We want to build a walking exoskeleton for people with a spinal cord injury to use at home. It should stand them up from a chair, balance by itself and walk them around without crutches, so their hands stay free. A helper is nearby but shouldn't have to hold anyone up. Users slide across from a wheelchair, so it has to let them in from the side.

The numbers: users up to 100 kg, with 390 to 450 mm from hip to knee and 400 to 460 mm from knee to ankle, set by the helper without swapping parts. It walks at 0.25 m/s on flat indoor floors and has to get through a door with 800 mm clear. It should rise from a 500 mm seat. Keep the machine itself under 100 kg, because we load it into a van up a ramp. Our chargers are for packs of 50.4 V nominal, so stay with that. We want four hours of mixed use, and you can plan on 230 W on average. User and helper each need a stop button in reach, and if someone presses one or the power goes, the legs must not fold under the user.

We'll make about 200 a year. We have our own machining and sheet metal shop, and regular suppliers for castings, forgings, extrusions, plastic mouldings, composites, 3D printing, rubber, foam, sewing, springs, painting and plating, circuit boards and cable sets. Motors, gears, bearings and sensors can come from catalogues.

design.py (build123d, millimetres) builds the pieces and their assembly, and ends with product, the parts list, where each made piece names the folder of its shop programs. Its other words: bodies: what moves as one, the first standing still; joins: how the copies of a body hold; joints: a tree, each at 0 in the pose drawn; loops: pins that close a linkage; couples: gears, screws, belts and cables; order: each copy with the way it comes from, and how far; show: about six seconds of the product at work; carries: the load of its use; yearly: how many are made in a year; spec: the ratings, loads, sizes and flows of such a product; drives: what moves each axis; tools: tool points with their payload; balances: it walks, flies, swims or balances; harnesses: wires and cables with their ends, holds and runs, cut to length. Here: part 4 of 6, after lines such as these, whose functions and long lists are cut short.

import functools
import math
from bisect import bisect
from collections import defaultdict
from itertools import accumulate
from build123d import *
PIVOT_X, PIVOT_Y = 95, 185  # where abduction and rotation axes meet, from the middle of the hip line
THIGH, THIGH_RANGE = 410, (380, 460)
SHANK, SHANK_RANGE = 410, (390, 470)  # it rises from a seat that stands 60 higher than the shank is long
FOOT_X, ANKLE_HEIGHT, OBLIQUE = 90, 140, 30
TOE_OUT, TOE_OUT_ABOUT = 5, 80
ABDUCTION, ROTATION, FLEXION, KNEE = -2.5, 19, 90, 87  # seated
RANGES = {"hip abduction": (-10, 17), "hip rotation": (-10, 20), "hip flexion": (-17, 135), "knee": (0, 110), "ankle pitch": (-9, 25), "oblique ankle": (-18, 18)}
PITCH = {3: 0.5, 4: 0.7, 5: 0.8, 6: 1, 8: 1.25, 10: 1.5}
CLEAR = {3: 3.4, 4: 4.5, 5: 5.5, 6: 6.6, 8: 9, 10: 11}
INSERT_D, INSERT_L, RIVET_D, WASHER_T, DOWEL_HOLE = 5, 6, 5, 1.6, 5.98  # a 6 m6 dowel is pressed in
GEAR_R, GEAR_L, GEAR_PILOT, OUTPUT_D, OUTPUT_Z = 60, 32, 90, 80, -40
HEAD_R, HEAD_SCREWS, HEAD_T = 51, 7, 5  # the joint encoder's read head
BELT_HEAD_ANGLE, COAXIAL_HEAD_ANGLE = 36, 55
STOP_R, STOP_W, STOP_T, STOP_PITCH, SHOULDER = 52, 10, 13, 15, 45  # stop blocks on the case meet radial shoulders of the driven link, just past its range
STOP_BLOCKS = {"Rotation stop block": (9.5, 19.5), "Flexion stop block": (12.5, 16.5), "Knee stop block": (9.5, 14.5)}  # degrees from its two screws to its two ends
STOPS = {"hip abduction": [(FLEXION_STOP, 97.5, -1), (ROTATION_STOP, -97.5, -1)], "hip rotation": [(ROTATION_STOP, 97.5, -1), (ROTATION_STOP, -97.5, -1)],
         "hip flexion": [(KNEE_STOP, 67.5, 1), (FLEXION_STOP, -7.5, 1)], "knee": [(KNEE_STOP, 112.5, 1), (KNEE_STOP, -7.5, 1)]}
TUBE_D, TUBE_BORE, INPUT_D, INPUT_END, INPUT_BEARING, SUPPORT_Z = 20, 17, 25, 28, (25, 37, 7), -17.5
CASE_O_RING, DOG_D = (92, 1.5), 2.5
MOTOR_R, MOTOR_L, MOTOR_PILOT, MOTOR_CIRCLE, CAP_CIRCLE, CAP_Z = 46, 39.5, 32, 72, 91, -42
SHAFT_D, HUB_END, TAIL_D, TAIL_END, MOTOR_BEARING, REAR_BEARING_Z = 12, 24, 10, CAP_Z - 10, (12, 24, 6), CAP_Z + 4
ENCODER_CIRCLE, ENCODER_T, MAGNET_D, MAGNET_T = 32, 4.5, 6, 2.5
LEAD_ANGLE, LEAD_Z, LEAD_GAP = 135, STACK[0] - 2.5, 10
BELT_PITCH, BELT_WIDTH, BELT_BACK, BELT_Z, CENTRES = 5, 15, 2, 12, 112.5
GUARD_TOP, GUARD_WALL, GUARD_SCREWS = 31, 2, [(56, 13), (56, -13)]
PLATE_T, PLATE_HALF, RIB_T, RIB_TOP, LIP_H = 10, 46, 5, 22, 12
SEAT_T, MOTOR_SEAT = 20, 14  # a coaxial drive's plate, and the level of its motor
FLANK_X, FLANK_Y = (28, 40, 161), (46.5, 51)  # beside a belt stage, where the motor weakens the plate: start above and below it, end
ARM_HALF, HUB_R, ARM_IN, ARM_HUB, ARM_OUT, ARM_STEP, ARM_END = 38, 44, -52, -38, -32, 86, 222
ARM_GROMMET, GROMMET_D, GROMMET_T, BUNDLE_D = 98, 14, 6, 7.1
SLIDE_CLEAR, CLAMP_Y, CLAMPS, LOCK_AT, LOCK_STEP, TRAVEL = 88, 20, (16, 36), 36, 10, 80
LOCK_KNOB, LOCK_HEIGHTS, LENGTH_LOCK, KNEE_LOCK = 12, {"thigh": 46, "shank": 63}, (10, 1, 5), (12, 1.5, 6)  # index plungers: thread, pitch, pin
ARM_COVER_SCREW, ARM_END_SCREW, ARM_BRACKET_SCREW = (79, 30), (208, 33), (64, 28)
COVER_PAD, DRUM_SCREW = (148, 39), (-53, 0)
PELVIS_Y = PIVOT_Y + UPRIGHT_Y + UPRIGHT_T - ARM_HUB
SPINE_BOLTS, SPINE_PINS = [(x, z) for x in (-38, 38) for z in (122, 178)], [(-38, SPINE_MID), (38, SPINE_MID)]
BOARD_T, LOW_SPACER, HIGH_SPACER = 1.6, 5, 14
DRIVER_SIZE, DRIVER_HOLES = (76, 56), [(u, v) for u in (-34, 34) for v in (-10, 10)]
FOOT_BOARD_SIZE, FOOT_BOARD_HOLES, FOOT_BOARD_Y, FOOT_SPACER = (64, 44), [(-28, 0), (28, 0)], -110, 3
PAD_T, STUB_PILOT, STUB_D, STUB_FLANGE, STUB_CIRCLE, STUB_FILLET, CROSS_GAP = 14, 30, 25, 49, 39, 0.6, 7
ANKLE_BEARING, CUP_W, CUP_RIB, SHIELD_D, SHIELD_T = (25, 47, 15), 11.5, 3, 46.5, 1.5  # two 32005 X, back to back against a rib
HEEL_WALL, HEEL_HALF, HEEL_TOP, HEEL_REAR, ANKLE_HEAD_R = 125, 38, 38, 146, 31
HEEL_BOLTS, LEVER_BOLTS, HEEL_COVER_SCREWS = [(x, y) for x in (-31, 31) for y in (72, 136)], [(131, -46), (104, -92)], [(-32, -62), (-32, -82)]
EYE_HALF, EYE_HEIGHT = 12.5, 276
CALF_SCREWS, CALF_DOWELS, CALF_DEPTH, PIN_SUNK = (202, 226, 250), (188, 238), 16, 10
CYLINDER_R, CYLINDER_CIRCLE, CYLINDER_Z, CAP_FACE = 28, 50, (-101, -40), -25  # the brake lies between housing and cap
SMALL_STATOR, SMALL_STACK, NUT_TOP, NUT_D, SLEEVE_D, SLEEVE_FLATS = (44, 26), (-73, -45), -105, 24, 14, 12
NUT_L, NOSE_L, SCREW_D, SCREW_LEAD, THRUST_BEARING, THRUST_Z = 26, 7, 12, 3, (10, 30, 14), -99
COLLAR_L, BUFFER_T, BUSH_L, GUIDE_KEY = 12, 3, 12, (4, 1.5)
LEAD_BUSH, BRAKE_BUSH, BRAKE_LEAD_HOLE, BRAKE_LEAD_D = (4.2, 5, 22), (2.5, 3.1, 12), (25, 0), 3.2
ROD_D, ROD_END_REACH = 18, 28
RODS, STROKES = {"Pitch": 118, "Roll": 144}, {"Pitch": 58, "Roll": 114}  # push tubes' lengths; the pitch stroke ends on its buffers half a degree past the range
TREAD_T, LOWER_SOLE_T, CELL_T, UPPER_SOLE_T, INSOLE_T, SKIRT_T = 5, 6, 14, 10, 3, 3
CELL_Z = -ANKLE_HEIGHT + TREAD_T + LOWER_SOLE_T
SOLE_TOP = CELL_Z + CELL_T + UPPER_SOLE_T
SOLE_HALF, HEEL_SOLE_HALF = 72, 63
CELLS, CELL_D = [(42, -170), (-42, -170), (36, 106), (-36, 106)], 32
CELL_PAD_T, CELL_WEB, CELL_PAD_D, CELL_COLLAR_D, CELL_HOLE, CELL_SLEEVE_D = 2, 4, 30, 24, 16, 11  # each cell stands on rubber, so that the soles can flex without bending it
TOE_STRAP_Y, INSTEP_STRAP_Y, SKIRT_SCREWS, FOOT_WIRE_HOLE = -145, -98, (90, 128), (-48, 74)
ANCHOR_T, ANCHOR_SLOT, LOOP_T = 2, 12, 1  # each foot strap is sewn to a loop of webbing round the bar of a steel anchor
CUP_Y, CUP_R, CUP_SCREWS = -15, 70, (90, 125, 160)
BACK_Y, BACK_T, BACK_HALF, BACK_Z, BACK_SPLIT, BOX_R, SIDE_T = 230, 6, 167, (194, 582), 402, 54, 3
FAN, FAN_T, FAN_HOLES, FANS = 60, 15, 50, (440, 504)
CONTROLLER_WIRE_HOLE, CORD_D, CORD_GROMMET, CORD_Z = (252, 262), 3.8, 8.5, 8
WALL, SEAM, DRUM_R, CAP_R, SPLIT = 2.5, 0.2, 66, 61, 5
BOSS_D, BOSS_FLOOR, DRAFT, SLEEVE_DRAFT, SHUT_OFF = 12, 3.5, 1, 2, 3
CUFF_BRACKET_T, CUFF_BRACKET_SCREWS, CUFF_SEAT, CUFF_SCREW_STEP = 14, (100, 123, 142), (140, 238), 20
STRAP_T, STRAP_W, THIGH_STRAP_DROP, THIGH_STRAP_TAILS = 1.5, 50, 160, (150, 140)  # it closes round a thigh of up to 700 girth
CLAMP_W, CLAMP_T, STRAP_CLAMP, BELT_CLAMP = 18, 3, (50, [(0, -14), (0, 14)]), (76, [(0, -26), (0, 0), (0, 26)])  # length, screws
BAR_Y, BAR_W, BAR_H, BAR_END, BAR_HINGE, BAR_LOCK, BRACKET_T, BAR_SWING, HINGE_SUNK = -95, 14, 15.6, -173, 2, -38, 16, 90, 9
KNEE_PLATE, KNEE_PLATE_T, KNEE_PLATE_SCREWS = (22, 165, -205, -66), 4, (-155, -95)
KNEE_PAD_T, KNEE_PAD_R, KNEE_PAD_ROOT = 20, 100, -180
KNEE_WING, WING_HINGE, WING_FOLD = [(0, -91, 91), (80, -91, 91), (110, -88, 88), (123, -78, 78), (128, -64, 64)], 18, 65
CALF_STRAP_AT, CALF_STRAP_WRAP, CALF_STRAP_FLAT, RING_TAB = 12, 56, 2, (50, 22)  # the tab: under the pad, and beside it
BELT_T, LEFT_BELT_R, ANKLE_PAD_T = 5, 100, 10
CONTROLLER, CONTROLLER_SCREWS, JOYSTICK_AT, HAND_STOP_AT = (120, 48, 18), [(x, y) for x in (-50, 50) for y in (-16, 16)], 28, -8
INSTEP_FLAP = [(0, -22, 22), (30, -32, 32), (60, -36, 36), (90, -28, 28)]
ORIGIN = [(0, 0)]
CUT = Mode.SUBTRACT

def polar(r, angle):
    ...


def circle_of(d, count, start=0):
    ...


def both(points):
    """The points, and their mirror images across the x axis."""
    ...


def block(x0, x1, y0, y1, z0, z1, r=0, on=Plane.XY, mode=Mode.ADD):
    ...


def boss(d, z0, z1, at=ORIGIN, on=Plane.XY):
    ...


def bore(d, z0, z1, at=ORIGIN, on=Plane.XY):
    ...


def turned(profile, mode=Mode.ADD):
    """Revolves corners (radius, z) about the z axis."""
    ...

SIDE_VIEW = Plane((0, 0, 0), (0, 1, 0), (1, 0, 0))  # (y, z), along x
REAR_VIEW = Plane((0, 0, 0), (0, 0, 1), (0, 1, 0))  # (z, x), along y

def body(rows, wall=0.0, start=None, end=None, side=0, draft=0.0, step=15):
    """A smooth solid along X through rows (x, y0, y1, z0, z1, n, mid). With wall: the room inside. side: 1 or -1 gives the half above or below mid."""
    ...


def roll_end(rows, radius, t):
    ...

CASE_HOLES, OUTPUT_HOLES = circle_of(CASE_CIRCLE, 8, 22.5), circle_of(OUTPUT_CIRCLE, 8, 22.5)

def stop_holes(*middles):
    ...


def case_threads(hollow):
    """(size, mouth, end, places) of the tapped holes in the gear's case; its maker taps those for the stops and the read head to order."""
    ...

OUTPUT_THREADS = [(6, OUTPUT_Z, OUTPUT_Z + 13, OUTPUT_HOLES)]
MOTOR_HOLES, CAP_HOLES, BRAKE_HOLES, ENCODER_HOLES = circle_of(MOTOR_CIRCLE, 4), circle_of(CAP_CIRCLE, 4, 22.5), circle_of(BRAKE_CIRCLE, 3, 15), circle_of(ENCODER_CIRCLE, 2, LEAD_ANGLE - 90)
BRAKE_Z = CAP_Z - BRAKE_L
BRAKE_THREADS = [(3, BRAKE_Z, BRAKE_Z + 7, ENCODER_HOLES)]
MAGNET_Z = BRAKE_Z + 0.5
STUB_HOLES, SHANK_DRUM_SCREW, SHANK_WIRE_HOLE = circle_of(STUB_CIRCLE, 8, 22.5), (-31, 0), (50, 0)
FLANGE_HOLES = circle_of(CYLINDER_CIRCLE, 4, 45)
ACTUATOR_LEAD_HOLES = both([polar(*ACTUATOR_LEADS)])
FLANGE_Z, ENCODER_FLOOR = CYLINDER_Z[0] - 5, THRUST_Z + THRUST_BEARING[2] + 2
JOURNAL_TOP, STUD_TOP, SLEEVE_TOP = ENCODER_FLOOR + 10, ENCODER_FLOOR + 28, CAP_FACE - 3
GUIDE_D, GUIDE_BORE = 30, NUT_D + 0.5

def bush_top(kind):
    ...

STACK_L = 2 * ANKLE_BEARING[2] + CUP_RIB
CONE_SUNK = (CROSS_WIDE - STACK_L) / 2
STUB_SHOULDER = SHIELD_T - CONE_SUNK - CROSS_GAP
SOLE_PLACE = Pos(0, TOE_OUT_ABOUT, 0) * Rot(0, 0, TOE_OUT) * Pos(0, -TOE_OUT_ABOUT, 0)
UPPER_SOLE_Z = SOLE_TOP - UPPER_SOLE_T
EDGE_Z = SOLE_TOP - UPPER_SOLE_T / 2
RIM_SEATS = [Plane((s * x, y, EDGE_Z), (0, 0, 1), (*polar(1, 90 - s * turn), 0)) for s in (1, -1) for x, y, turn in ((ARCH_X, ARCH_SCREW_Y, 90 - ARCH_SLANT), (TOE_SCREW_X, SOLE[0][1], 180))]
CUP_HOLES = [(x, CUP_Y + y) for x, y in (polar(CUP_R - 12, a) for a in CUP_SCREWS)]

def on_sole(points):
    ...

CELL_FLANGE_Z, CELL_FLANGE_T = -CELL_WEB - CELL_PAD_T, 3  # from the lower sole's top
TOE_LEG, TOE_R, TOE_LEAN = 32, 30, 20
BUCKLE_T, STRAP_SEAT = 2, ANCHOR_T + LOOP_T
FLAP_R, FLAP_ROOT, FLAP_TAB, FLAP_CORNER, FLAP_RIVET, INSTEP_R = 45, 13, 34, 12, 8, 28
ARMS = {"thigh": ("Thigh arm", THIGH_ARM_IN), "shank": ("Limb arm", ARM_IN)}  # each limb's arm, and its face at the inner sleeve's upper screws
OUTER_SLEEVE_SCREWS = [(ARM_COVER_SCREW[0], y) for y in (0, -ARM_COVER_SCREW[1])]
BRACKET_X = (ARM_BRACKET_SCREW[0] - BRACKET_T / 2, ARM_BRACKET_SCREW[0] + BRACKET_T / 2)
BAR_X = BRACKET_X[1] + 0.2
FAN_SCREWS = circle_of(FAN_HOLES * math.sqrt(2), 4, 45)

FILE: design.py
def make_controller_case():
    with BuildPart() as part:
        l, w, h = CONTROLLER
        block(-l / 2, l / 2, -w / 2, w / 2, 0, h, r=12)
        fillet(part.faces().sort_by(Axis.Z)[-1].edges(), 4)
        block(SIDE_T - l / 2, l / 2 - SIDE_T, WALL - w / 2, w / 2 - WALL, 0, h - WALL, r=12 - WALL, mode=CUT)
        boss(9, 2, h - WALL, CONTROLLER_SCREWS)
        bore(2.2, 2, h - 4, CONTROLLER_SCREWS)
        bore(16.4, 0, h, [(JOYSTICK_AT, 0), (HAND_STOP_AT, 0)])
        bore(CORD_GROMMET, -l / 2, SIDE_T - l / 2, [(0, CORD_Z)], SIDE_VIEW)
    return part.part


def make_controller_floor():
    with BuildPart() as part:
        l, w = CONTROLLER[0] / 2 - SIDE_T - 0.25, CONTROLLER[1] / 2 - WALL - 0.25
        block(-l, l, -w, w, 0, 2, r=12 - WALL)
        bore(CLEAR[3], 0, 2, CONTROLLER_SCREWS)
    return part.part


def make_joystick():
    with BuildPart() as part:
        turned([(0, -14.5), (8, -14.5), (8, 0), (11, 0), (10, 3), (3, 6), (3, 11), (8, 12), (8, 15, 2), (0, 15)])
    return part.part


def make_hand_stop():
    """The user's own stop button"""
    with BuildPart() as part:
        turned([(0, -14.5), (8, -14.5), (8, 0), (10, 0), (10, 2), (7, 2), (7, 5), (12, 5), (12, 8, 2), (0, 9)])
    return part.part


# ================================================================ Materials and bought parts
def thread(m, z0, z1, male=False, at=ORIGIN, pitch=None):
    return [{"male": male, "d": m, "pitch": pitch or PITCH[m], "from": [x, y, z0], "to": [x, y, z1]} for x, y in at]


def threads(rows):
    return [t for m, mouth, end, at in rows for t in thread(m, mouth, end, at=at)]


def hands(*names):
    return [f"{side} {name}" for name in names for side in ("Left", "Right")]


def bought(name, grams, finish="steel", **more):
    return {"bought": name, "grams": grams, "finish": finish, **more}


BLACK, SILVER, GLOSS, MATT, CLOTH = "#18181a anodised aluminium", "aluminium", "#101012 gloss paint", "#1c1c1e plastic", "#232325 fabric"
MADE = [
    ("aluminium 7075-T6", BLACK, ["Pelvis plate", "Spine", "Hip bracket", "Hip arm", "Hip plate", "Thigh arm", "Limb arm", "Thigh plate", "Shank plate", "Heel block", "Actuator cap", "Headrest plate", "Cuff bracket", *hands("calf bracket", "knee bracket", "ankle cross", "heel lever", "upper sole")]),
    ("aluminium 7075-T6", SILVER, ["Knee bar", "Motor pulley", "Knee motor pulley", "Gear pulley", *STOP_BLOCKS]),
    ("aluminium 6061-T6", BLACK, ["Motor housing", "Motor cap", "Actuator housing", "Pitch guide tube", "Roll guide tube", "Cable tube", "Back plate", "Backrest post", "Thigh cuff", "Strap clamp", "Belt clamp", "Lumbar brace", "Lower sole"]),
    ("aluminium 6061-T6", SILVER, ["Rotor hub", "Magnet carrier", "Strap rail", "Belt swivel", *hands("side plate")]),
    ("aluminium 6061-T6", "#55565a paint", ["Knee plate"]),
    ("aluminium 5052-H32", BLACK, ["Backrest plate", "Battery tray", "Battery door"]),
    ("aluminium 5052-H32", SILVER, hands("wing")),
    ("alloy steel 42CrMo4", "blackened steel", ["Braked motor shaft", "Hub spacer", "Stub axle", "Axle washer", "Axle shield", "Cone spacer", "Rotor sleeve", "Pitch push tube", "Roll push tube", "Cell sleeve"]),
    ("phosphor bronze", "bronze", ["Guide bush"]),
    ("acetal (POM)", "black plastic", ["Battery stop"]),
    ("PC-ABS", GLOSS, hands("hip top cover", "hip bottom cover", "thigh outer cover", "thigh inner cover", "thigh outer sleeve", "thigh inner sleeve", "shank outer cover", "shank inner cover", "shank outer sleeve", "shank inner sleeve", "heel cover")),
    ("PC-ABS", MATT, ["Belt guard", "Pelvis cover", "Headrest shell"]),
    ("ABS", MATT, ["Hood", "Battery housing"]),
    ("PA12", MATT, ["Housing lug", "Controller case", "Controller floor", *hands("heel cup")]),
    ("foam", CLOTH, ["Headrest", "Back cushion", "Toe pad", "Cuff liner", "Knee pad", "Knee wing", *hands("wing pad", "ankle pad")]),
    ("foam", "#2e2e31 fabric", ["Dorsal pad", "Lumbar pad", "Battery pad"]),
    ("fabric", "#161617 fabric", ["Wing hinge", "Calf strap", "Ring tab", "Thigh strap", "Toe strap", "Instep strap", "Instep flap", "Belt tail", *hands("belt")]),
    ("rubber", "#9a9a9c rubber", ["Tread"]),
    ("rubber", "black rubber", ["Insole", "Sole skirt"]),
    ("FR4", "green", ["Driver board", "Foot board", "Power board"]),
]
PIECES = {name: {"folder": name.lower().replace(" ", "_"), "material": material, "finish": finish} for material, finish, names in MADE for name in names}
PIECES["Backrest post"]["threads"] = thread(8, -3, -20, True)
PIECES["Spine"]["threads"] = [{"male": False, "d": 8, "pitch": PITCH[8], "from": [x, BACK_Y + BACK_T, z], "to": [x, BACK_Y + BACK_T + 17, z]} for x, z in SPINE_PINS]

GEAR_RATIOS = {"Abduction": 160, "Rotation": 100, "Hollow": 100}
for kind, ratio in GEAR_RATIOS.items():
    unit = f"strain wave reducer, size 32, {ratio}:1, with crossed roller bearing" + ", hollow shaft on a sealed bearing" * (kind == "Hollow")
    PIECES[f"{kind} gear case"] = bought(unit, 1250, threads=threads(case_threads(kind == "Hollow")))
    PIECES[f"{kind} flexspline"] = bought(unit, 860, threads=threads(OUTPUT_THREADS))
    PIECES[f"{kind} wave generator"] = bought(unit, 330)
for race in ("outer", "inner"):
    PIECES[f"Support bearing {race} ring"] = bought(PIECES["Hollow gear case"]["bought"], 11)
for fixed, moving, unit, grams, more in [
        ("Motor stator", "Motor rotor", "frameless brushless motor 85 x 23, 48 V, 1.4 Nm, 4 Nm peak", (445, 140), {}),
        ("Ankle stator", "Ankle rotor", "frameless brushless motor 44 x 28, 48 V, 300 W, 0.6 Nm, 1.6 Nm peak", (200, 60), {}),
        ("Brake body", "Brake disc", "spring-applied brake 48 V 8 W, 2 Nm", (320, 55), {"threads": threads(BRAKE_THREADS)}),
        ("Thrust bearing outer ring", "Thrust bearing inner ring", "double-row angular contact bearing 3200-2RS, 10 x 30 x 14", (35, 16), {}),
        ("Ankle bearing outer ring", "Ankle bearing inner ring", "tapered roller bearing 32005 X, 25 x 47 x 15", (40, 70), {}),
        ("Ankle brake body", "Ankle brake disc", "spring-applied flange brake 48 V 6 W, 1.3 Nm, 56 x 15", (140, 20), {}),
        ("Eye ring", "Eye ball", "high-misalignment spherical plain bearing 10 x 24 x 8, inner ring 25 wide", (12, 20), {}),
        ("Rod end", "Rod end ball", "high-misalignment rod end M10, 10 mm bore, inner ring 25 wide", (40, 20), {"threads": thread(10, 16, ROD_END_REACH + 14, True)}),
        *((f"{name} body", f"{name} pin", f"index plunger M{m} x {pitch}, {pin} mm pin, spring return, knob {top} high", (m, 6 + top // 4), {"threads": thread(m, 0, -PLATE_T, True, pitch=pitch)})
          for name, (m, pitch, pin), top in (("Plunger", KNEE_LOCK, 16), ("Thigh lock", LENGTH_LOCK, LOCK_HEIGHTS["thigh"]), ("Shank lock", LENGTH_LOCK, LOCK_HEIGHTS["shank"]))),
        *((f"{kind} ball screw", f"{kind} ball nut", f"ball screw {SCREW_D} x {SCREW_LEAD}, {stroke} travel, machined end, nut with threaded nose, polyurethane buffer", (55 + 0.9 * stroke, 75), {"threads": thread(8, JOURNAL_TOP, STUD_TOP, True)})
          for kind, stroke in STROKES.items())]:
    PIECES[fixed], PIECES[moving] = bought(unit, grams[0], **more), bought(unit, grams[1])
for kind in STROKES:
    PIECES[f"{kind} ball nut"]["threads"] = thread(20, 0, -NOSE_L, True, pitch=1)
    PIECES[f"{kind} nut buffer"] = bought(PIECES[f"{kind} ball nut"]["bought"], 1, "black rubber", material="rubber")
for name, size in (("Motor bearing", 6901), ("Input bearing", 6805)):  # sealed, 2RS
    PIECES[f"{name} outer ring"] = PIECES[f"{name} inner ring"] = {"bought": f"BEARING {size}"}
PIECES |= {
    "Output seal": bought("rotary lip seal 80 x 90 x 4", 5, "black rubber", material="rubber NBR"),
    "Case O-ring": {"bought": "ORING {}x{}".format(*CASE_O_RING)},
    "Shaft key": bought("parallel key DIN 6885 A 4 x 4 x 10", 1.1),
    "End washer": bought("washer ISO 7093 M5", 1.4),
    "Wave washer": bought("wave washer 20.5 x 23.6, for a 24 mm bearing", 0.3, flexible=True),
    "Dog screw": bought("set screw ISO 4028 M4 x 12, dog point, with thread lock", 0.8, "blackened steel", threads=thread(4, 0, -10, True)),
    "Joint encoder ring": bought("magnetic encoder ring 80 x 86, absolute track", 22, "black plastic"),
    "Ankle encoder ring": bought("magnetic encoder ring 48.5 x 60, absolute track", 8, "black plastic"),
    "Joint encoder head": bought("absolute encoder read head 5 V 0.3 W, SPI with chip select", 4, "black plastic"),
    "Motor encoder": bought("on-axis magnetic encoder module 5 V 0.1 W, SPI", 6, "black plastic"),
    "Actuator encoder": bought("off-axis magnetic encoder module 5 V 0.1 W, SPI, with thermistor", 6, "green plastic"),
    "Rod buffer": bought("polyurethane buffer washer 18 x 24 x 3", 1, "black rubber", material="rubber"),
    "Actuator magnet ring": bought("magnetic encoder ring 14 x 19", 3, "black plastic"),
    "Magnet": {"bought": f"MAGNET {MAGNET_D}x{MAGNET_T}"},
    "Toothed belt": bought("toothed belt HTD 390-5M-15", 24, "black rubber", material="rubber"),
    "Knee toothed belt": bought("toothed belt HTD 375-5M-15", 23, "black rubber", material="rubber"),
    "Cell grommet": bought("flanged rubber isolator bush 11 x 16 x 4, flange 30 x 2, 70 Shore A", 2, "black rubber", material="rubber"),
    "Rebound washer": bought("rubber washer 11 x 24 x 2, 70 Shore A", 1, "black rubber", material="rubber"),
    "Load cell": bought("flat tension and compression load cell 2 kN, 32 x 14, 350 ohm bridge", 60, threads=thread(6, 0, CELL_T)),
    "Battery": bought("lithium-ion battery pack 14S4P, 50.4 V 18 Ah, with BMS, protection, thermistor and CAN status port", 4900, "black plastic"),
    "Computer": bought("embedded computer 18 to 75 V 20 W, four CAN ports", 420, BLACK),
    "Inertial unit": bought("inertial measurement unit 5 V 0.5 W", 14, "orange plastic"),
    "Fan": bought("fan 60 x 15, 12 V 2 W, with M4 inserts", 45, "black plastic", threads=thread(4, 0, FAN_T, at=FAN_SCREWS)),
    "Charge socket": bought("panel charging socket M16, 60 V 8 A", 18, "black plastic", threads=thread(16, 0, -14, True, pitch=1)),
    "Power button": bought("latching push button switch M16 with guard collar, 60 V 2 A", 16, "black plastic", threads=thread(16, 0, -14, True, pitch=1)),
    "Joystick": bought("thumb joystick with push switch M16, 5 V 0.2 W, CAN", 18, "black plastic", threads=thread(16, 0, -12, True, pitch=1)),
    "Stop button": bought("emergency stop switch 22 mm, normally closed, 60 V 2 A", 45, "red plastic", threads=thread(22, 0, -12, True, pitch=1.5)),
    "Hand stop": bought("short-body latching stop switch M16, normally closed, 30 V 1 A", 12, "black plastic", threads=thread(16, 0, -12, True, pitch=1)),
    "Dump resistor": bought("aluminium-housed braking resistor 10 ohm, 500 J pulse, with leads", 60, SILVER),
    "Stop button nut": bought("lock nut M22 x 1.5", 4, "black plastic", threads=thread(22, 0, 5, pitch=1.5)),
    "Panel nut": {"bought": "ISO4035 M16x1"},
    "Rod nut": {"bought": "ISO4035 M10"},
    "Eye pin": bought("shoulder screw ISO 7379 10 x 35, M8", 36, threads=thread(8, 0, -13, True)),
    "Hinge pin": bought("shoulder screw ISO 7379 8 x 25, M6", 18, threads=thread(6, 0, -11, True)),
    "Stop pin": bought("hardened dowel ISO 8734 6 x 20", 4.4),
    "Ratchet buckle": bought("ratchet buckle for 25 mm strap", 28, "chrome"),
    "Strap buckle": bought("cam buckle with flat hook, 9 mm throat, for 50 mm webbing, glass-filled nylon", 24, "black plastic"),
    "Strap anchor": bought(ANCHOR := "stainless bolt plate with a sewn loop of 25 mm webbing, 5.5 mm hole", 9),
    "Anchor loop": bought(ANCHOR, 1, "#161617 fabric", material="fabric"),
    "Skirt bush": bought("stainless spacer 5.3 x 8 x 3", 0.7),
    "Sole grommet": bought("split rubber sealing grommet 14 x 10", 2, "black rubber", material="rubber"),
    "Belt ring": bought("rectangular loop for 50 mm webbing", 4, "black plastic"),
    "Grommet": bought("split rubber grommet 14 x 6", 2, "black rubber", material="rubber"),
    "Cord grommet": bought("split rubber grommet 8.5 x 3", 1, "black rubber", material="rubber"),
    "Lead bush": bought("nylon insulating bush 4.2 x 5 x 22", 0.2, "black plastic"),
    "Brake lead bush": bought("nylon insulating bush 2.5 x 3.1 x 12", 0.1, "black plastic"),
    "Tie mount": bought("adhesive cable tie mount 12 x 12", 1, "black plastic"),
    "Washer": {"bought": "ISO7089 M6"},
    "Swivel washer": {"bought": "ISO7093 M6"},
    "Swivel bush": bought("stainless spacer 6.4 x 10 x 4.2", 1.5),
    "Insert": {"bought": f"INSERT M4x{INSERT_L}"},
}
SCREW_NAMES = {"ISO4762": "Cap screw", "ISO7380": "Button screw", "ISO10642": "Countersunk screw", "ISO4026": "Set screw"}
CAP, BUTTON, SUNK, GRUB = SCREW_NAMES


# ================================================================ Fitting together
PLACES, BODIES = defaultdict(list), defaultdict(list)
ORDER, JOINS, JOINTS, LOOPS, COUPLES, DRIVES = [], [], [], [], [], []
HERE, FLIP = Location(), Rot(180, 0, 0)
UP, DOWN = (0, 0, 1), (0, 0, -1)
FITTED = {}  # copies that the wiring needs again: name -> (copy, place)


def frame(origin, x, z):
    return Plane(origin, x, z).location


def point(place, *p):
    return [round(v, 4) for v in (place * Pos(*p)).position]


def direction(place, *d):
    return [round(v, 6) for v in (place * Pos(*d)).position - place.position]


class Bench:
    """Where pieces are fitted: a list of steps, the body that they become part of, and a frame."""

    def __init__(self, body, place, steps=None, name=None):
        self.body, self.place, self.steps, self.name = body, place, [] if steps is None else steps, name

    def at(self, place=HERE, body=None):
        return Bench(body or self.body, self.place * place, self.steps, self.name)

    def on(self, body, place):
        return Bench(body, place, self.steps, self.name)

    def aside(self, name, place=HERE, body=None):
        return Bench(body or self.body, self.place * place, name=name)

    def copy(self, piece, place=HERE, body=None):
        PLACES[piece].append(self.place * place)
        BODIES[body or self.body].append(name := f"{piece}-{len(PLACES[piece])}")
        return name

    def step(self, copies, way=UP, travel=40):
        self.steps.append({"put": copies} | ({"from": direction(self.place, *way), "travel": travel} if self.steps else {}))
        return copies

    def put(self, piece, way=UP, travel=40, place=HERE, body=None, **join):
        name, = self.step([self.copy(piece, place, body)], way, travel)
        JOINS.extend([name, other, how] for how, other in join.items())
        return name

    def many(self, piece, places, way=UP, travel=20, **join):
        names = self.step([self.copy(piece, place) for place in places], way, travel)
        JOINS.extend([name, other, how] for name in names for how, other in join.items())
        return names

    def unit(self, parts, way=UP, travel=40, place=HERE):
        """The parts of one bought unit, as {piece: body}."""
        return self.step([self.copy(piece, place, body) for piece, body in parts.items()], way, travel)

    def bearing(self, name, body, z, way, housing, how="press"):
        outer, inner = self.unit({f"{name} outer ring": self.body, f"{name} inner ring": body}, way, 50, Pos(0, 0, z))
        JOINS.extend([[outer, housing, how]] * bool(housing))
        return inner

    def fit(self, group, way=UP, travel=60):
        ORDER.append({"group": group.name, "steps": group.steps})
        self.step([f"@{group.name}"], way, travel)

    def standard(self, piece, name, z, at, way, travel, **join):
        PIECES.setdefault(piece, {"bought": name})
        return self.many(piece, [Pos(x, y, z) * (HERE if way == UP else FLIP) for x, y in at], way, travel, **join)

    def screws(self, standard, m, length, z, at=ORIGIN, way=UP, more=2, setting=False, lock=False):
        """Heads at z, on the side that they come from. setting: they are undone to fit the user. lock: thread lock on a kind that otherwise has none."""
        PIECES.setdefault(piece := f"{SCREW_NAMES[standard]} M{m}x{length}" + ", thread lock" * (lock or standard in (CAP, GRUB) and not setting), {"bought": f"{standard} M{m}x{length}", "finish": "blackened steel"})
        return self.standard(piece, None, z, at, way, length + more)

    def dowels(self, d, length, z, at, press):
        return self.standard(f"Dowel {d}x{length}", f"ISO2338 {d}x{length}", z, at, UP, length + 2, press=press)

    def rivets(self, grip, z, at):
        return self.standard(f"Rivet {RIVET_D}x{grip}", f"RIVET {RIVET_D}x{grip}", z, at, UP, grip + 5)

    def spacers(self, length, z, at):
        PIECES.setdefault(piece := f"Spacer {length}", bought(f"aluminium spacer 3.2 x 6 x {length}", round(0.06 * length, 1), SILVER))
        return self.many(piece, [Pos(x, y, z) for x, y in at])

    def joint(self, name, kind, on, moves, axis=UP, place=HERE, **more):
        JOINTS.append({"name": name, "type": kind, "on": on, "moves": moves, "at": point(self.place * place, 0, 0, 0), "axis": direction(self.place * place, *axis), **more})

    def mount(self, key, on, place):
        """A mount for a cable tie; the bundle runs along its x."""
        self.keep(key, self.at(place).put("Tie mount", travel=10, glue=on), place)

    def keep(self, key, copy, place=HERE):
        FITTED[key] = copy, self.place * place
        return copy


def about_pose(name, pose):
    return [round(end - pose, 1) for end in RANGES[name]]


# ---------------------------------------------------------------- Drives
def motor(bench, name, clock):
    """A joint motor with its brake, built aside in the bench's frame; clock turns its leads."""
    rotor_body, turn = f"{name} rotor", Rot(0, 0, clock - LEAD_ANGLE)
    case = bench.aside(f"{name} motor")
    housing = case.put("Motor housing", place=turn)
    front = case.bearing("Motor bearing", rotor_body, -4, DOWN, housing, "glue")
    stator = case.keep(f"{name} stator", case.put("Motor stator", DOWN, glue=housing), Rot(0, 0, clock))
    spindle = case.aside(f"{name} spindle", body=rotor_body)
    shaft = spindle.put("Braked motor shaft")
    hub = spindle.put("Rotor hub", DOWN, 50, glue=shaft)
    rotor = spindle.put("Motor rotor", UP, 65, glue=hub)
    rear = spindle.at(body=bench.body).bearing("Motor bearing", rotor_body, REAR_BEARING_Z, DOWN, None)
    carrier = spindle.put("Magnet carrier", DOWN, 10, glue=shaft)
    spindle.put("Magnet", DOWN, 10, Pos(0, 0, MAGNET_Z), glue=carrier)
    case.fit(spindle, DOWN, 70)
    end = case.aside(f"{name} motor cap", turn)
    end.put("Motor cap")
    end.put("Wave washer", travel=10, place=Pos(0, 0, REAR_BEARING_Z - 1))
    case.fit(end, DOWN, 30)
    JOINS.extend([[front, shaft, "press"], [rear, shaft, "press"]])
    clocked = case.at(turn)
    clocked.screws(CAP, 3, 8, CAP_Z, CAP_HOLES, DOWN)
    case.keep(f"{name} brake", case.step([clocked.copy("Brake body"), case.copy("Brake disc", body=rotor_body)], DOWN, 20)[0], Rot(0, 0, clock))
    clocked.screws(CAP, 3, 18, BRAKE_Z + 3, BRAKE_HOLES, DOWN)
    encoder = case.at(Pos(0, 0, BRAKE_Z) * Rot(0, 0, clock - 90) * FLIP)
    case.keep(f"{name} motor encoder", encoder.put("Motor encoder", travel=10), Pos(0, 0, BRAKE_Z) * Rot(0, 0, clock))
    encoder.screws(SUNK, 3, 10, ENCODER_T, circle_of(ENCODER_CIRCLE, 2))
    return case, stator, rotor


def keyed_hub(bench, piece, place=HERE):
    """A pulley or a wave generator on a motor's shaft, in the motor's frame. The end screw clamps it against the front bearing."""
    bench.put("Hub spacer", travel=25)
    bench.put("Shaft key", (1, 0, 0), 5)
    hub = bench.put(piece, travel=20, place=place)
    bench.put("End washer", travel=10, place=Pos(0, 0, HUB_END))
    bench.screws(BUTTON, 5, 10, HUB_END + 1.2, lock=True)
    return hub


def read_head(bench, name):
    """The bench's frame lies on the head's seat."""
    bench.keep(f"{name} head", bench.put("Joint encoder head", travel=10))
    bench.screws(SUNK, 3, 10, HEAD_T, both([(0, HEAD_SCREWS)]))


def gear(bench, name, kind, output, s, turn, head_angle, *inside):
    """turn: the output's angle in this pose. inside: what comes with the unit."""
    unit = bench.aside(f"{name} gear")
    case, flexspline, *_ = unit.step([unit.copy(f"{kind} gear case"), unit.copy(f"{kind} flexspline", Rot(0, 0, turn), output), *inside])
    unit.put("Case O-ring", travel=5, place=Pos(0, 0, -0.4))
    bench.fit(unit, DOWN, 40)
    bench.keep(f"{name} gear", case)
    bench.screws(CAP, 5, 12, 5, CASE_HOLES)
    bench.put("Output seal", DOWN, 15, press=case)
    bench.put("Joint encoder ring", DOWN, 10, body=output, glue=flexspline)
    read_head(bench.at(Rot(0, 0, head_angle) * Pos(HEAD_R, 0, -GEAR_L) * FLIP), name)
    stops = STOPS[name.split(" ", 1)[1]]
    for piece, middle, face in stops:
        bench.put(piece, DOWN, 15, Rot(0, 0, s * middle) * Pos(0, 0, -GEAR_L - STOP_T / 2) * (HERE if s * face > 0 else FLIP))
    bench.screws(CAP, 5, 20, -GEAR_L - STOP_T, stop_holes(*(s * middle for _, middle, _ in stops)), DOWN)
    return flexspline


def coaxial_drive(bench, name, kind, output, s, axis, sign, pose, clock, rating):
    """axis: the joint's, in the gear's frame. sign: 1 if the gear's output is the link that the joint moves."""
    behind = Pos(0, 0, MOTOR_SEAT) * FLIP
    case, stator, rotor = motor(bench.at(behind), name, clock)
    bench.fit(case, UP, 45)
    bench.screws(CAP, 4, 12, 8, MOTOR_HOLES, DOWN)
    generator = keyed_hub(bench.at(behind, f"{name} rotor"), f"{kind} wave generator", behind.inverse())
    flexspline = gear(bench, name, kind, output, s, sign * axis[2] * pose, -sign * s * COAXIAL_HEAD_ANGLE)
    bench.joint(f"{name} rotor", "hinge", bench.body, f"{name} rotor", axis)
    COUPLES.append({"follows": f"{name} rotor", "drive": name, "ratio": -sign * GEAR_RATIOS[kind], "between": [generator, flexspline], "unit": True})
    DRIVES.append({"joint": name, "by": [stator, rotor], **rating, "brake": True})


BELT_STAGES = {"hip flexion": ("Motor pulley", "Toothed belt", {"rated": 115, "peak": 250, "speed": 175}),  # 120:1; the brake holds 240 Nm
               "knee": ("Knee motor pulley", "Knee toothed belt", {"rated": 135, "peak": 310, "speed": 140})}  # 150:1; the brake holds 300 Nm

def belt_drive(bench, name, plate, output, s, axis, pose, clock):
    pulley, belt_piece, rating = BELT_STAGES[name.split(" ", 1)[1]]
    shaft_body, rotor_body, support = f"{name} input", f"{name} rotor", Pos(0, 0, SUPPORT_Z)
    inner = bench.bearing("Input bearing", shaft_body, 2, DOWN, plate)
    generator = bench.copy("Hollow wave generator", body=shaft_body)
    rings = bench.copy("Support bearing outer ring", support, shaft_body), bench.copy("Support bearing inner ring", support, output)
    flexspline = gear(bench, name, "Hollow", output, s, axis[2] * pose, s * BELT_HEAD_ANGLE, generator, *rings)
    JOINS.extend([[inner, generator, "press"], [rings[0], generator, "press"], [rings[1], flexspline, "press"]])
    bench.keep(f"{name} tube", bench.put("Cable tube", DOWN, 75, body=output, glue=flexspline))
    wheel = bench.put("Gear pulley", travel=25, body=shaft_body)
    for turn in (90, -90):
        bench.at(Pos(0, 0, BELT_Z + BELT_WIDTH / 2) * Rot(0, turn, 0), shaft_body).put("Dog screw", travel=22, place=Pos(0, 0, INPUT_D / 2 + 10))
    beside = bench.at(Pos(CENTRES, 0, 0))
    case, stator, rotor = motor(beside, name, clock)
    bench.fit(case, DOWN, 45)
    beside.screws(CAP, 4, 16, PLATE_T, MOTOR_HOLES)
    pinion = keyed_hub(beside.at(body=rotor_body), pulley)
    bench.steps.append({"put": [belt := bench.copy(belt_piece)], "in_place": "wound"})  # an endless belt, slipped over the pulleys while the motor is slid in
    bench.keep(f"{name} guard", bench.put("Belt guard", travel=25))
    bench.screws(BUTTON, 4, 10, PLATE_T + BOSS_FLOOR, GUARD_SCREWS)
    bench.joint(shaft_body, "hinge", bench.body, shaft_body, axis)
    beside.joint(rotor_body, "hinge", bench.body, rotor_body, axis)
    COUPLES.append({"follows": shaft_body, "drive": name, "ratio": -GEAR_RATIOS["Hollow"], "between": [generator, flexspline], "unit": True})
    COUPLES.append({"follows": rotor_body, "drive": shaft_body, "between": [pinion, wheel], "belt": belt})
    DRIVES.append({"joint": name, "by": [stator, rotor], **rating, "brake": True})


def drivers(bench, *boards):
    """One driver, or two on top of each other, each as (name, turn)."""
    z = 0
    for (name, turn), spacer in zip(boards, (LOW_SPACER, HIGH_SPACER)):
        bench.spacers(spacer, z, DRIVER_HOLES)
        place, z = Pos(0, 0, z + spacer) * Rot(0, 0, turn), z + spacer + BOARD_T
        bench.keep(f"{name} driver", bench.put("Driver board", travel=15, place=place), place)
    bench.screws(CAP, 3, 30 if len(boards) > 1 else 12, z, DRIVER_HOLES)


def plunger(bench, name, kind):
    body, pin = bench.unit({f"{kind} body": bench.body, f"{kind} pin": name}, travel=18)
    bench.joint(name, "slide", bench.body, name, range=[0, 6], holds_by=[body, pin])
    return pin


def eye_pin(bench, body, eye):
    bench.on(body, eye * Pos(-EYE_HALF - PIN_SUNK, 0, 0) * Rot(0, 90, 0)).put("Eye pin", travel=50)


def actuator(bench, name, shank, top, lower_body, bottom, kind, way):
    """top and bottom: frames of the two eyes, x along the pin. shank: the frame whose -y is forward."""
    along = top.position - bottom.position
    square = lambda origin, x: frame(origin, Vector(x) - along.normalized() * Vector(x).dot(along.normalized()), along)
    cylinder, rod, screw, nut_z = f"{name} cylinder", f"{name} rod", f"{name} screw", ROD_END_REACH + RODS[kind] - along.length
    unit = Bench(cylinder, square(top.position, direction(shank, 0, -1, 0)), name=f"{name} actuator")
    housing = unit.put("Actuator housing")
    inner = unit.bearing("Thrust bearing", screw, THRUST_Z, DOWN, housing)
    unit.keep(f"{name} motor encoder", unit.put("Actuator encoder", travel=50, glue=housing))
    stator = unit.keep(f"{name} stator", unit.put("Ankle stator", glue=housing))
    spindle, nut, _ = unit.step([unit.copy(f"{kind} ball screw", body=screw), unit.copy(f"{kind} ball nut", Pos(0, 0, nut_z), rod), unit.copy(f"{kind} nut buffer", Pos(0, 0, NUT_TOP), screw)], DOWN, 50)
    JOINS.append([inner, spindle, "press"])
    sleeve = unit.aside(f"{name} rotor", body=screw)
    hub = sleeve.put("Rotor sleeve")
    sleeve.put("Actuator magnet ring", DOWN, 10, glue=hub)
    rotor = sleeve.put("Ankle rotor", travel=50, glue=hub)
    unit.fit(sleeve, UP, 60)
    unit.at(body=screw).screws(GRUB, 8, 12, STUD_TOP + 12, more=20)
    unit.keep(f"{name} brake", unit.unit({"Ankle brake body": cylinder, "Ankle brake disc": screw}, UP, 20)[0])
    head = Bench(cylinder, unit.place * Rot(0, 0, 90 * (abs(Vector(direction(top, 1, 0, 0)).dot(Vector(direction(shank, 1, 0, 0)))) > 0.5)), name=f"{name} cap")
    cap = head.put("Actuator cap")
    eye, _ = head.step([head.copy("Eye ring"), head.on(bench.body, top).copy("Eye ball")], (1, 0, 0), 20)
    JOINS.append([eye, cap, "press"])
    unit.fit(head, UP, 10)
    unit.screws(CAP, 3, 30, CAP_FACE + 5, FLANGE_HOLES)
    unit.put(f"{kind} push tube", DOWN, 120, Pos(0, 0, nut_z), rod, glue=nut)  # screwed on the nut's nose at 20 Nm, with thread lock
    guide = unit.keep(f"{name} guide", unit.put(f"{kind} guide tube", DOWN, 240))
    unit.screws(CAP, 3, 12, FLANGE_Z, FLANGE_HOLES, DOWN)
    unit.many("Lead bush", [Pos(x, y, FLANGE_Z) for x, y in ACTUATOR_LEAD_HOLES], DOWN, 25, glue=guide)
    unit.put("Brake lead bush", DOWN, 15, Pos(*BRAKE_LEAD_HOLE, FLANGE_Z), glue=guide)
    nose = unit.aside(f"{name} bush", Pos(0, 0, bush_top(kind)))
    nose.put("Rod buffer", travel=5, glue=(bush := nose.put("Guide bush")))
    unit.fit(nose, DOWN, 120)
    JOINS.append([bush, guide, "press"])
    for turn in (90, -90):
        unit.at(Pos(0, 0, bush_top(kind) - BUSH_L / 2) * Rot(turn, 0, 0)).screws(GRUB, 4, 6, GUIDE_D / 2 + 0.5)
    end = Bench(rod, square(bottom.position, direction(bottom, 1, 0, 0)), name=f"{name} rod end")
    end.step([end.copy("Rod end"), end.on(lower_body, bottom).copy("Rod end ball")])
    end.put("Rod nut", travel=25, place=Pos(0, 0, ROD_END_REACH - 5))
    unit.fit(end, DOWN, 20)
    bench.on(bench.body, shank).fit(unit, way, 70)
    eye_pin(bench, bench.body, top)
    out = NUT_TOP - NUT_L - nut_z
    unit.joint(cylinder, "ball", bench.body, cylinder, range=[-16, 16])
    unit.joint(rod, "slide", cylinder, rod, DOWN, range=[round(-out, 2), round(STROKES[kind] - out, 2)])
    unit.joint(screw, "hinge", cylinder, screw)
    LOOPS.append({"between": [rod, lower_body], "type": "ball", "at": point(bottom, 0, 0, 0), "axis": direction(bottom, 1, 0, 0)})
    COUPLES.append({"follows": screw, "drive": rod, "ratio": 360 / SCREW_LEAD, "between": [spindle, nut], "unit": True})
    return [stator, rotor]


# ---------------------------------------------------------------- Frames of a leg
OBLIQUE_AXIS = (0, *polar(-1, -OBLIQUE))


def leg_frames(s, pelvis):
    """Bracket, hip, thigh, shank, cross and foot, and the two ankle angles that lay the sole flat."""
    bracket = pelvis * Pos(s * PIVOT_X, PIVOT_Y, 0) * Rot(0, -s * ABDUCTION, 0)
    hip = bracket * Rot(0, 0, s * ROTATION) * Pos(-s * PIVOT_X, -PIVOT_Y, 0)
    thigh = hip * Rot(-FLEXION, 0, 0)
    shank = thigh * Pos(0, 0, -THIGH) * Rot(KNEE, 0, 0)
    up = Vector(direction(shank.inverse(), *UP))
    roll = math.degrees(math.asin(-up.X / math.cos(math.radians(OBLIQUE))))
    rolled_up = Vector(UP).rotate(Axis((0, 0, 0), OBLIQUE_AXIS), roll)
    pitch = math.degrees(math.atan2(rolled_up.Y, rolled_up.Z) - math.atan2(up.Y, up.Z))
    cross = shank * Pos(s * FOOT_X, 0, -SHANK) * Rot(pitch, 0, 0)
    return bracket, hip, thigh, shank, cross, cross * Location((0, 0, 0), OBLIQUE_AXIS, roll), -pitch, s * roll


PELVIS = Pos(0, 0, ANKLE_HEIGHT - leg_frames(1, HERE)[5].position.Z)
PELVIS_PLATE = PELVIS * frame((0, PELVIS_Y, 0), UP, (0, 1, 0))
main = Bench("pelvis", PELVIS, ORDER)


def outboard(s, x, along, z=0):
    return frame((s * x, 0, z), along, (s, 0, 0))


def handed(points, s):
    return [(x, s * y) for x, y in points]


def telescope(name, arm, plate, top, group):
    """Slides a limb's lower half onto its arm, and clamps it."""
    plate.fit(group, UP, 70)
    clamps = both([(top - c, CLAMP_Y) for c in CLAMPS])
    washers = plate.many("Washer", [Pos(x, y, ARM_HUB - ARM_OUT) * FLIP for x, y in clamps], DOWN)
    plate.screws(CAP, 6, 16, ARM_HUB - ARM_OUT - WASHER_T, clamps, DOWN, 50, setting=True)
    plunger(plate.at(Pos(top - LOCK_AT, 0, PLATE_T)), f"{name} lock", f"{name.split()[1].title()} lock")
    length, (short, long) = (THIGH, THIGH_RANGE) if "thigh" in name else (SHANK, SHANK_RANGE)
    plate.joint(f"{name} length", "slide", arm[0], plate.body, (-1, 0, 0), range=[short - length, long - length], after={f"{name} lock": 6}, holds_by=[washers[0], arm[1]])  # the four clamp screws are eased first


def limb_arm(bench, name):
    group = bench.aside(f"{name} arm")
    arm = group.keep(f"{name} arm", group.put(ARMS[name.split()[1]][0]))
    hole = group.at(Pos(ARM_GROMMET, 0, ARM_HUB))
    hole.keep(f"{name} grommet", hole.put("Grommet", DOWN, 25, snap=arm))
    bench.fit(group, DOWN, 30)
    bench.screws(CAP, 6, 16, ARM_IN + 6.5, OUTPUT_HOLES, DOWN, 50)
    return bench.body, arm


def inner_covers(arm, plate, side, s, limb):
    arm.put(f"{side.title()} {limb} inner sleeve", DOWN, 45)
    arm.screws(BUTTON, 4, 10, ARMS[limb][1] - BOSS_FLOOR, both([ARM_COVER_SCREW]), DOWN, 50)
    arm.screws(BUTTON, 4, 10, ARM_IN - BOSS_FLOOR, both([ARM_END_SCREW]), DOWN, 50)
    if limb == "thigh":
        bracket = plate.at(frame((0, s * (FLANK_Y[1] + CUFF_BRACKET_T / 2), 0), (1, 0, 0), (0, -1, 0)))
        bracket.put("Cuff bracket", (0, 0, -s), 25, Pos(0, 0, -CUFF_BRACKET_T / 2))
        bracket.screws(CAP, 6, 25, -s * CUFF_BRACKET_T / 2, [(x, PLATE_T / 2) for x in CUFF_BRACKET_SCREWS], DOWN if s > 0 else UP)
    plate.put(f"{side.title()} {limb} inner cover", DOWN, 70)
    plate.screws(BUTTON, 4, 10, -BOSS_FLOOR, both([COVER_PAD]), DOWN, 80)


def outer_covers(arm, plate, side, s, limb, pad, drum_screw):
    arm.put(f"{side.title()} {limb} outer sleeve", UP, 85)
    arm.screws(BUTTON, 4, 8, ARM_HUB + BOSS_FLOOR, handed(OUTER_SLEEVE_SCREWS, s), UP, 70)
    plate.put(f"{side.title()} {limb} outer cover", UP, 70)
    plate.screws(BUTTON, 4, 10, RIB_TOP + BOSS_FLOOR, both([COVER_PAD]), UP, 40)
    plate.screws(BUTTON, 4, 10, pad + BOSS_FLOOR, [drum_screw], UP, 40)


def stub_axle(bench):
    stub = bench.put("Stub axle", travel=65)
    bench.screws(CAP, 5, 16, PAD_T + 6, STUB_HOLES)
    bench.put("Axle shield", DOWN, 40, Pos(0, 0, STUB_SHOULDER - SHIELD_T))
    return stub


def bearing_pair(bench, cross, body):
    """The bench's frame lies midway in an eye of the cross; the cones and their spacer belong to the body."""
    cones = []
    for turn in (HERE, FLIP):
        cones.append(bench.at(turn).bearing("Ankle bearing", body, CUP_RIB / 2, UP, cross))
        if turn is HERE:
            bench.put("Cone spacer", DOWN, 25, Pos(0, 0, -CUP_RIB / 2), body)
    return cones


def axle_end(bench, stub, cones):
    JOINS.extend([cone, stub, "press"] for cone in cones)
    end = bench.at(Pos(0, 0, -CROSS_GAP - CONE_SUNK - STACK_L) * FLIP)
    end.put("Axle washer", travel=10)
    end.screws(SUNK, 8, 20, 5, lock=True)


def foot(bench, side, s):
    """Builds the upper sole, with its load cells and board, under the heel block."""
    place = SOLE_PLACE if s > 0 else Pos(0, TOE_OUT_ABOUT, 0) * Rot(0, 0, -TOE_OUT) * Pos(0, -TOE_OUT_ABOUT, 0)
    group = bench.aside(f"{side} sole", place)
    upper = group.keep(f"{side} sole", group.put(f"{side.title()} upper sole"))
    (x, y), = on_sole([FOOT_WIRE_HOLE])
    hole = group.at(Pos(s * x, y, SOLE_TOP) * FLIP)
    hole.keep(f"{side} sole grommet", hole.put("Sole grommet", DOWN, 15, snap=upper))
    for k, (x, y) in enumerate(CELLS):
        cell = group.at(Pos(x, y, CELL_Z + CELL_PAD_T))
        cell.keep(f"{side} cell {k}", cell.put("Load cell", DOWN, 10))
    group.screws(SUNK, 6, 16, SOLE_TOP, CELLS, lock=True)
    under = group.at(Pos(0, FOOT_BOARD_Y, UPPER_SOLE_Z) * FLIP)
    under.spacers(FOOT_SPACER, 0, FOOT_BOARD_HOLES)
    under.keep(f"{side} foot board", under.put("Foot board", travel=10, place=Pos(0, 0, FOOT_SPACER)), Pos(0, 0, FOOT_SPACER))
    under.screws(CAP, 3, 12, FOOT_SPACER + BOARD_T, FOOT_BOARD_HOLES)
    bench.fit(group, DOWN, 30)
    bench.screws(CAP, 6, 20, UPPER_SOLE_Z, HEEL_BOLTS, DOWN)
    return bench.at(place), upper


def dress_foot(bench, soles, upper, side, s):
    hand = side.title()
    skirt = soles.put("Sole skirt", DOWN, 30)
    group, under_cells = soles.aside(f"{side} lower sole"), [Pos(x, y, CELL_Z) for x, y in CELLS]
    lower = group.put("Lower sole")
    group.many("Cell grommet", under_cells, travel=12)
    soles.fit(group, DOWN, 10)
    soles.many("Rebound washer", under_cells, DOWN, 12)
    soles.many("Cell sleeve", under_cells, DOWN, 12)
    soles.screws(SUNK, 6, 16, CELL_Z + CELL_FLANGE_Z - CELL_FLANGE_T, CELLS, DOWN, lock=True)
    soles.put("Tread", DOWN, 10, glue=lower)
    cup = soles.put(f"{hand} heel cup", (0, -1, 1), 40)
    soles.screws(SUNK, 4, 12, SOLE_TOP + 4, [(s * x, y) for x, y in CUP_HOLES])
    soles.put(f"{hand} ankle pad", (s * 0.6, -0.8, 0), 25, Pos(0, CUP_Y, 0) * Rot(0, 0, 90 - 10 * s) * frame((CUP_R - 4, 0, 0), (0, s, 0), (-1, 0, 0)), glue=cup)
    soles.put("Insole", (0, -0.3, 1), 20, glue=upper)
    bench.put(f"{hand} heel cover", (0, 1, 0), 110)
    bench.at(REAR_VIEW.location).screws(BUTTON, 4, 10, HEEL_REAR + BOSS_FLOOR, [(z, s * x) for x, z in HEEL_COVER_SCREWS])
    edge = lambda way, x, y, lean=0: soles.at(frame((way * (x + SKIRT_T), y, EDGE_Z), (0, *polar(1, 90 + lean)), (way, 0, 0)))
    buckle, root = (edge(way, SOLE_HALF, TOE_STRAP_Y, TOE_LEAN) for way in (s, -s))
    outer, inner = (edge(way, SOLE_HALF, INSTEP_STRAP_Y) for way in (s, -s))
    plain = [edge(way, HEEL_SOLE_HALF, y) for way in (s, -s) for y in SKIRT_SCREWS] + [soles.at(on.offset(SKIRT_T).location) for on in RIM_SEATS]
    for spot_on_edge in (buckle, root, outer, inner, *plain):
        spot_on_edge.put("Skirt bush", travel=5, press=skirt)
    buckle.put("Ratchet buckle", travel=10)
    buckle.screws(BUTTON, 5, 16, BUCKLE_T, lock=True)
    toe, flap, tongue = (on.aside(f"{side} {name}") for on, name in ((root, "toe strap"), (outer, "instep flap"), (inner, "instep strap")))
    loops = [group.unit({"Strap anchor": group.body, "Anchor loop": group.body})[1] for group in (toe, flap, tongue)]
    arch, sewn_on = toe.at(Pos(0, 0, STRAP_SEAT + STRAP_T) * FLIP), Pos(ANCHOR_SLOT + FLAP_ROOT, 0, STRAP_SEAT)
    strap = arch.put("Toe strap", (1, 0, 0), 30, sew=loops[0])
    arch.put("Toe pad", (1, 0, 0), 10, frame((TOE_LEG + TOE_R + STRAP_T, 0, SOLE_HALF + SKIRT_T + STRAP_SEAT + STRAP_T), UP, (1, 0, 0)), glue=strap)
    flap.put("Instep flap", travel=10, place=sewn_on, sew=loops[1])
    end = flap.at(sewn_on * roll_end(INSTEP_FLAP, FLAP_R, BELT_T) * Pos(FLAP_RIVET, 0, BELT_T))
    end.put("Ratchet buckle", travel=10)
    end.rivets(BELT_T + BUCKLE_T, BUCKLE_T, ORIGIN)
    tongue.put("Instep strap", travel=10, place=sewn_on, sew=loops[2])
    for on, group, way in ((root, toe, (1, 0, 0)), (outer, flap, UP), (inner, tongue, UP)):
        on.fit(group, way, 30 if group is toe else 10)
        on.screws(BUTTON, 5, 16, ANCHOR_T, lock=True)
    for on in plain:
        on.screws(BUTTON, 5, 12, 0, lock=True)


def clamp(bench, piece, bar, length):
    """The bench's frame lies on the cloth."""
    bench.put(piece, travel=10)
    bench.screws(BUTTON, 5, length, CLAMP_T, bar[1], lock=True)


def knee_restraint(arm, side, s):
    bar_body, hinge = f"{side} knee bar", frame((BAR_X + BAR_H / 2, s * BAR_Y, BAR_HINGE), UP, (1, 0, 0))
    group = arm.aside(bar_body, hinge, bar_body)
    bar = group.put("Knee bar")
    face = group.on(bar_body, arm.place * frame((sum(KNEE_PLATE[:2]) / 2, s * (BAR_Y + BAR_W / 2), KNEE_PLATE[3]), DOWN, (0, s, 0)))
    plate = face.put("Knee plate", travel=10)
    face.screws(SUNK, 5, 16, KNEE_PLATE_T, [(KNEE_PLATE[3] - z, s * (sum(KNEE_PLATE[:2]) / 2 - BAR_X - BAR_H / 2)) for z in KNEE_PLATE_SCREWS])
    root, wing_body = face.at(Pos(KNEE_PLATE[3] - KNEE_PAD_ROOT, 0, KNEE_PLATE_T)), f"{side} knee wing"
    edge = face.at(Pos(STRAP_T, 0, KNEE_PLATE_T) * Rot(0, 0, 180))  # the tab lies flush, pressed into the foam
    tab = edge.put("Ring tab", travel=10, place=Pos(-RING_TAB[0] - STRAP_T, 0, 0), glue=plate)
    pad = root.put("Knee pad", travel=10, glue=plate)
    edge.at(frame((0, 0, RING_TAB[1] + 2 * STRAP_T), UP, (1, 0, 0))).put("Belt ring", DOWN, 10, sew=tab)  # in a loop of the tab's end
    flap = root.put("Knee wing", travel=10, place=Pos(WING_HINGE, 0, 0), body=wing_body)
    JOINS.append([strip := root.put("Wing hinge", travel=10, glue=pad), flap, "glue"])
    inside = Pos(WING_HINGE, 0, 0) * roll_end([(CALF_STRAP_AT,)], KNEE_PAD_R, KNEE_PAD_T) * Pos(-CALF_STRAP_FLAT, 0, KNEE_PAD_T)
    root.at(inside, wing_body).put("Calf strap", (-0.5, 0, 0.9), 20, glue=flap)
    root.joint(wing_body, "hinge", bar_body, wing_body, (0, -1, 0), Pos(0, 0, KNEE_PAD_T), range=[0, WING_FOLD], flexes=strip, holds_by="hand")
    arm.fit(group, (1, 0, 0), 25)
    arm.put("Hinge pin", (1, 0, 0), 40, frame((BRACKET_X[1] - HINGE_SUNK, s * BAR_Y, BAR_HINGE), UP, (1, 0, 0)))
    pin = plunger(arm.at(frame((BRACKET_X[1] - PLATE_T, s * BAR_Y, BAR_LOCK), UP, (-1, 0, 0))), f"{bar_body} lock", "Plunger")
    arm.joint(bar_body, "hinge", arm.body, bar_body, (0, 0, -s), hinge, range=[0, BAR_SWING], after={f"{bar_body} lock": 6}, holds_by=[pin, bar])
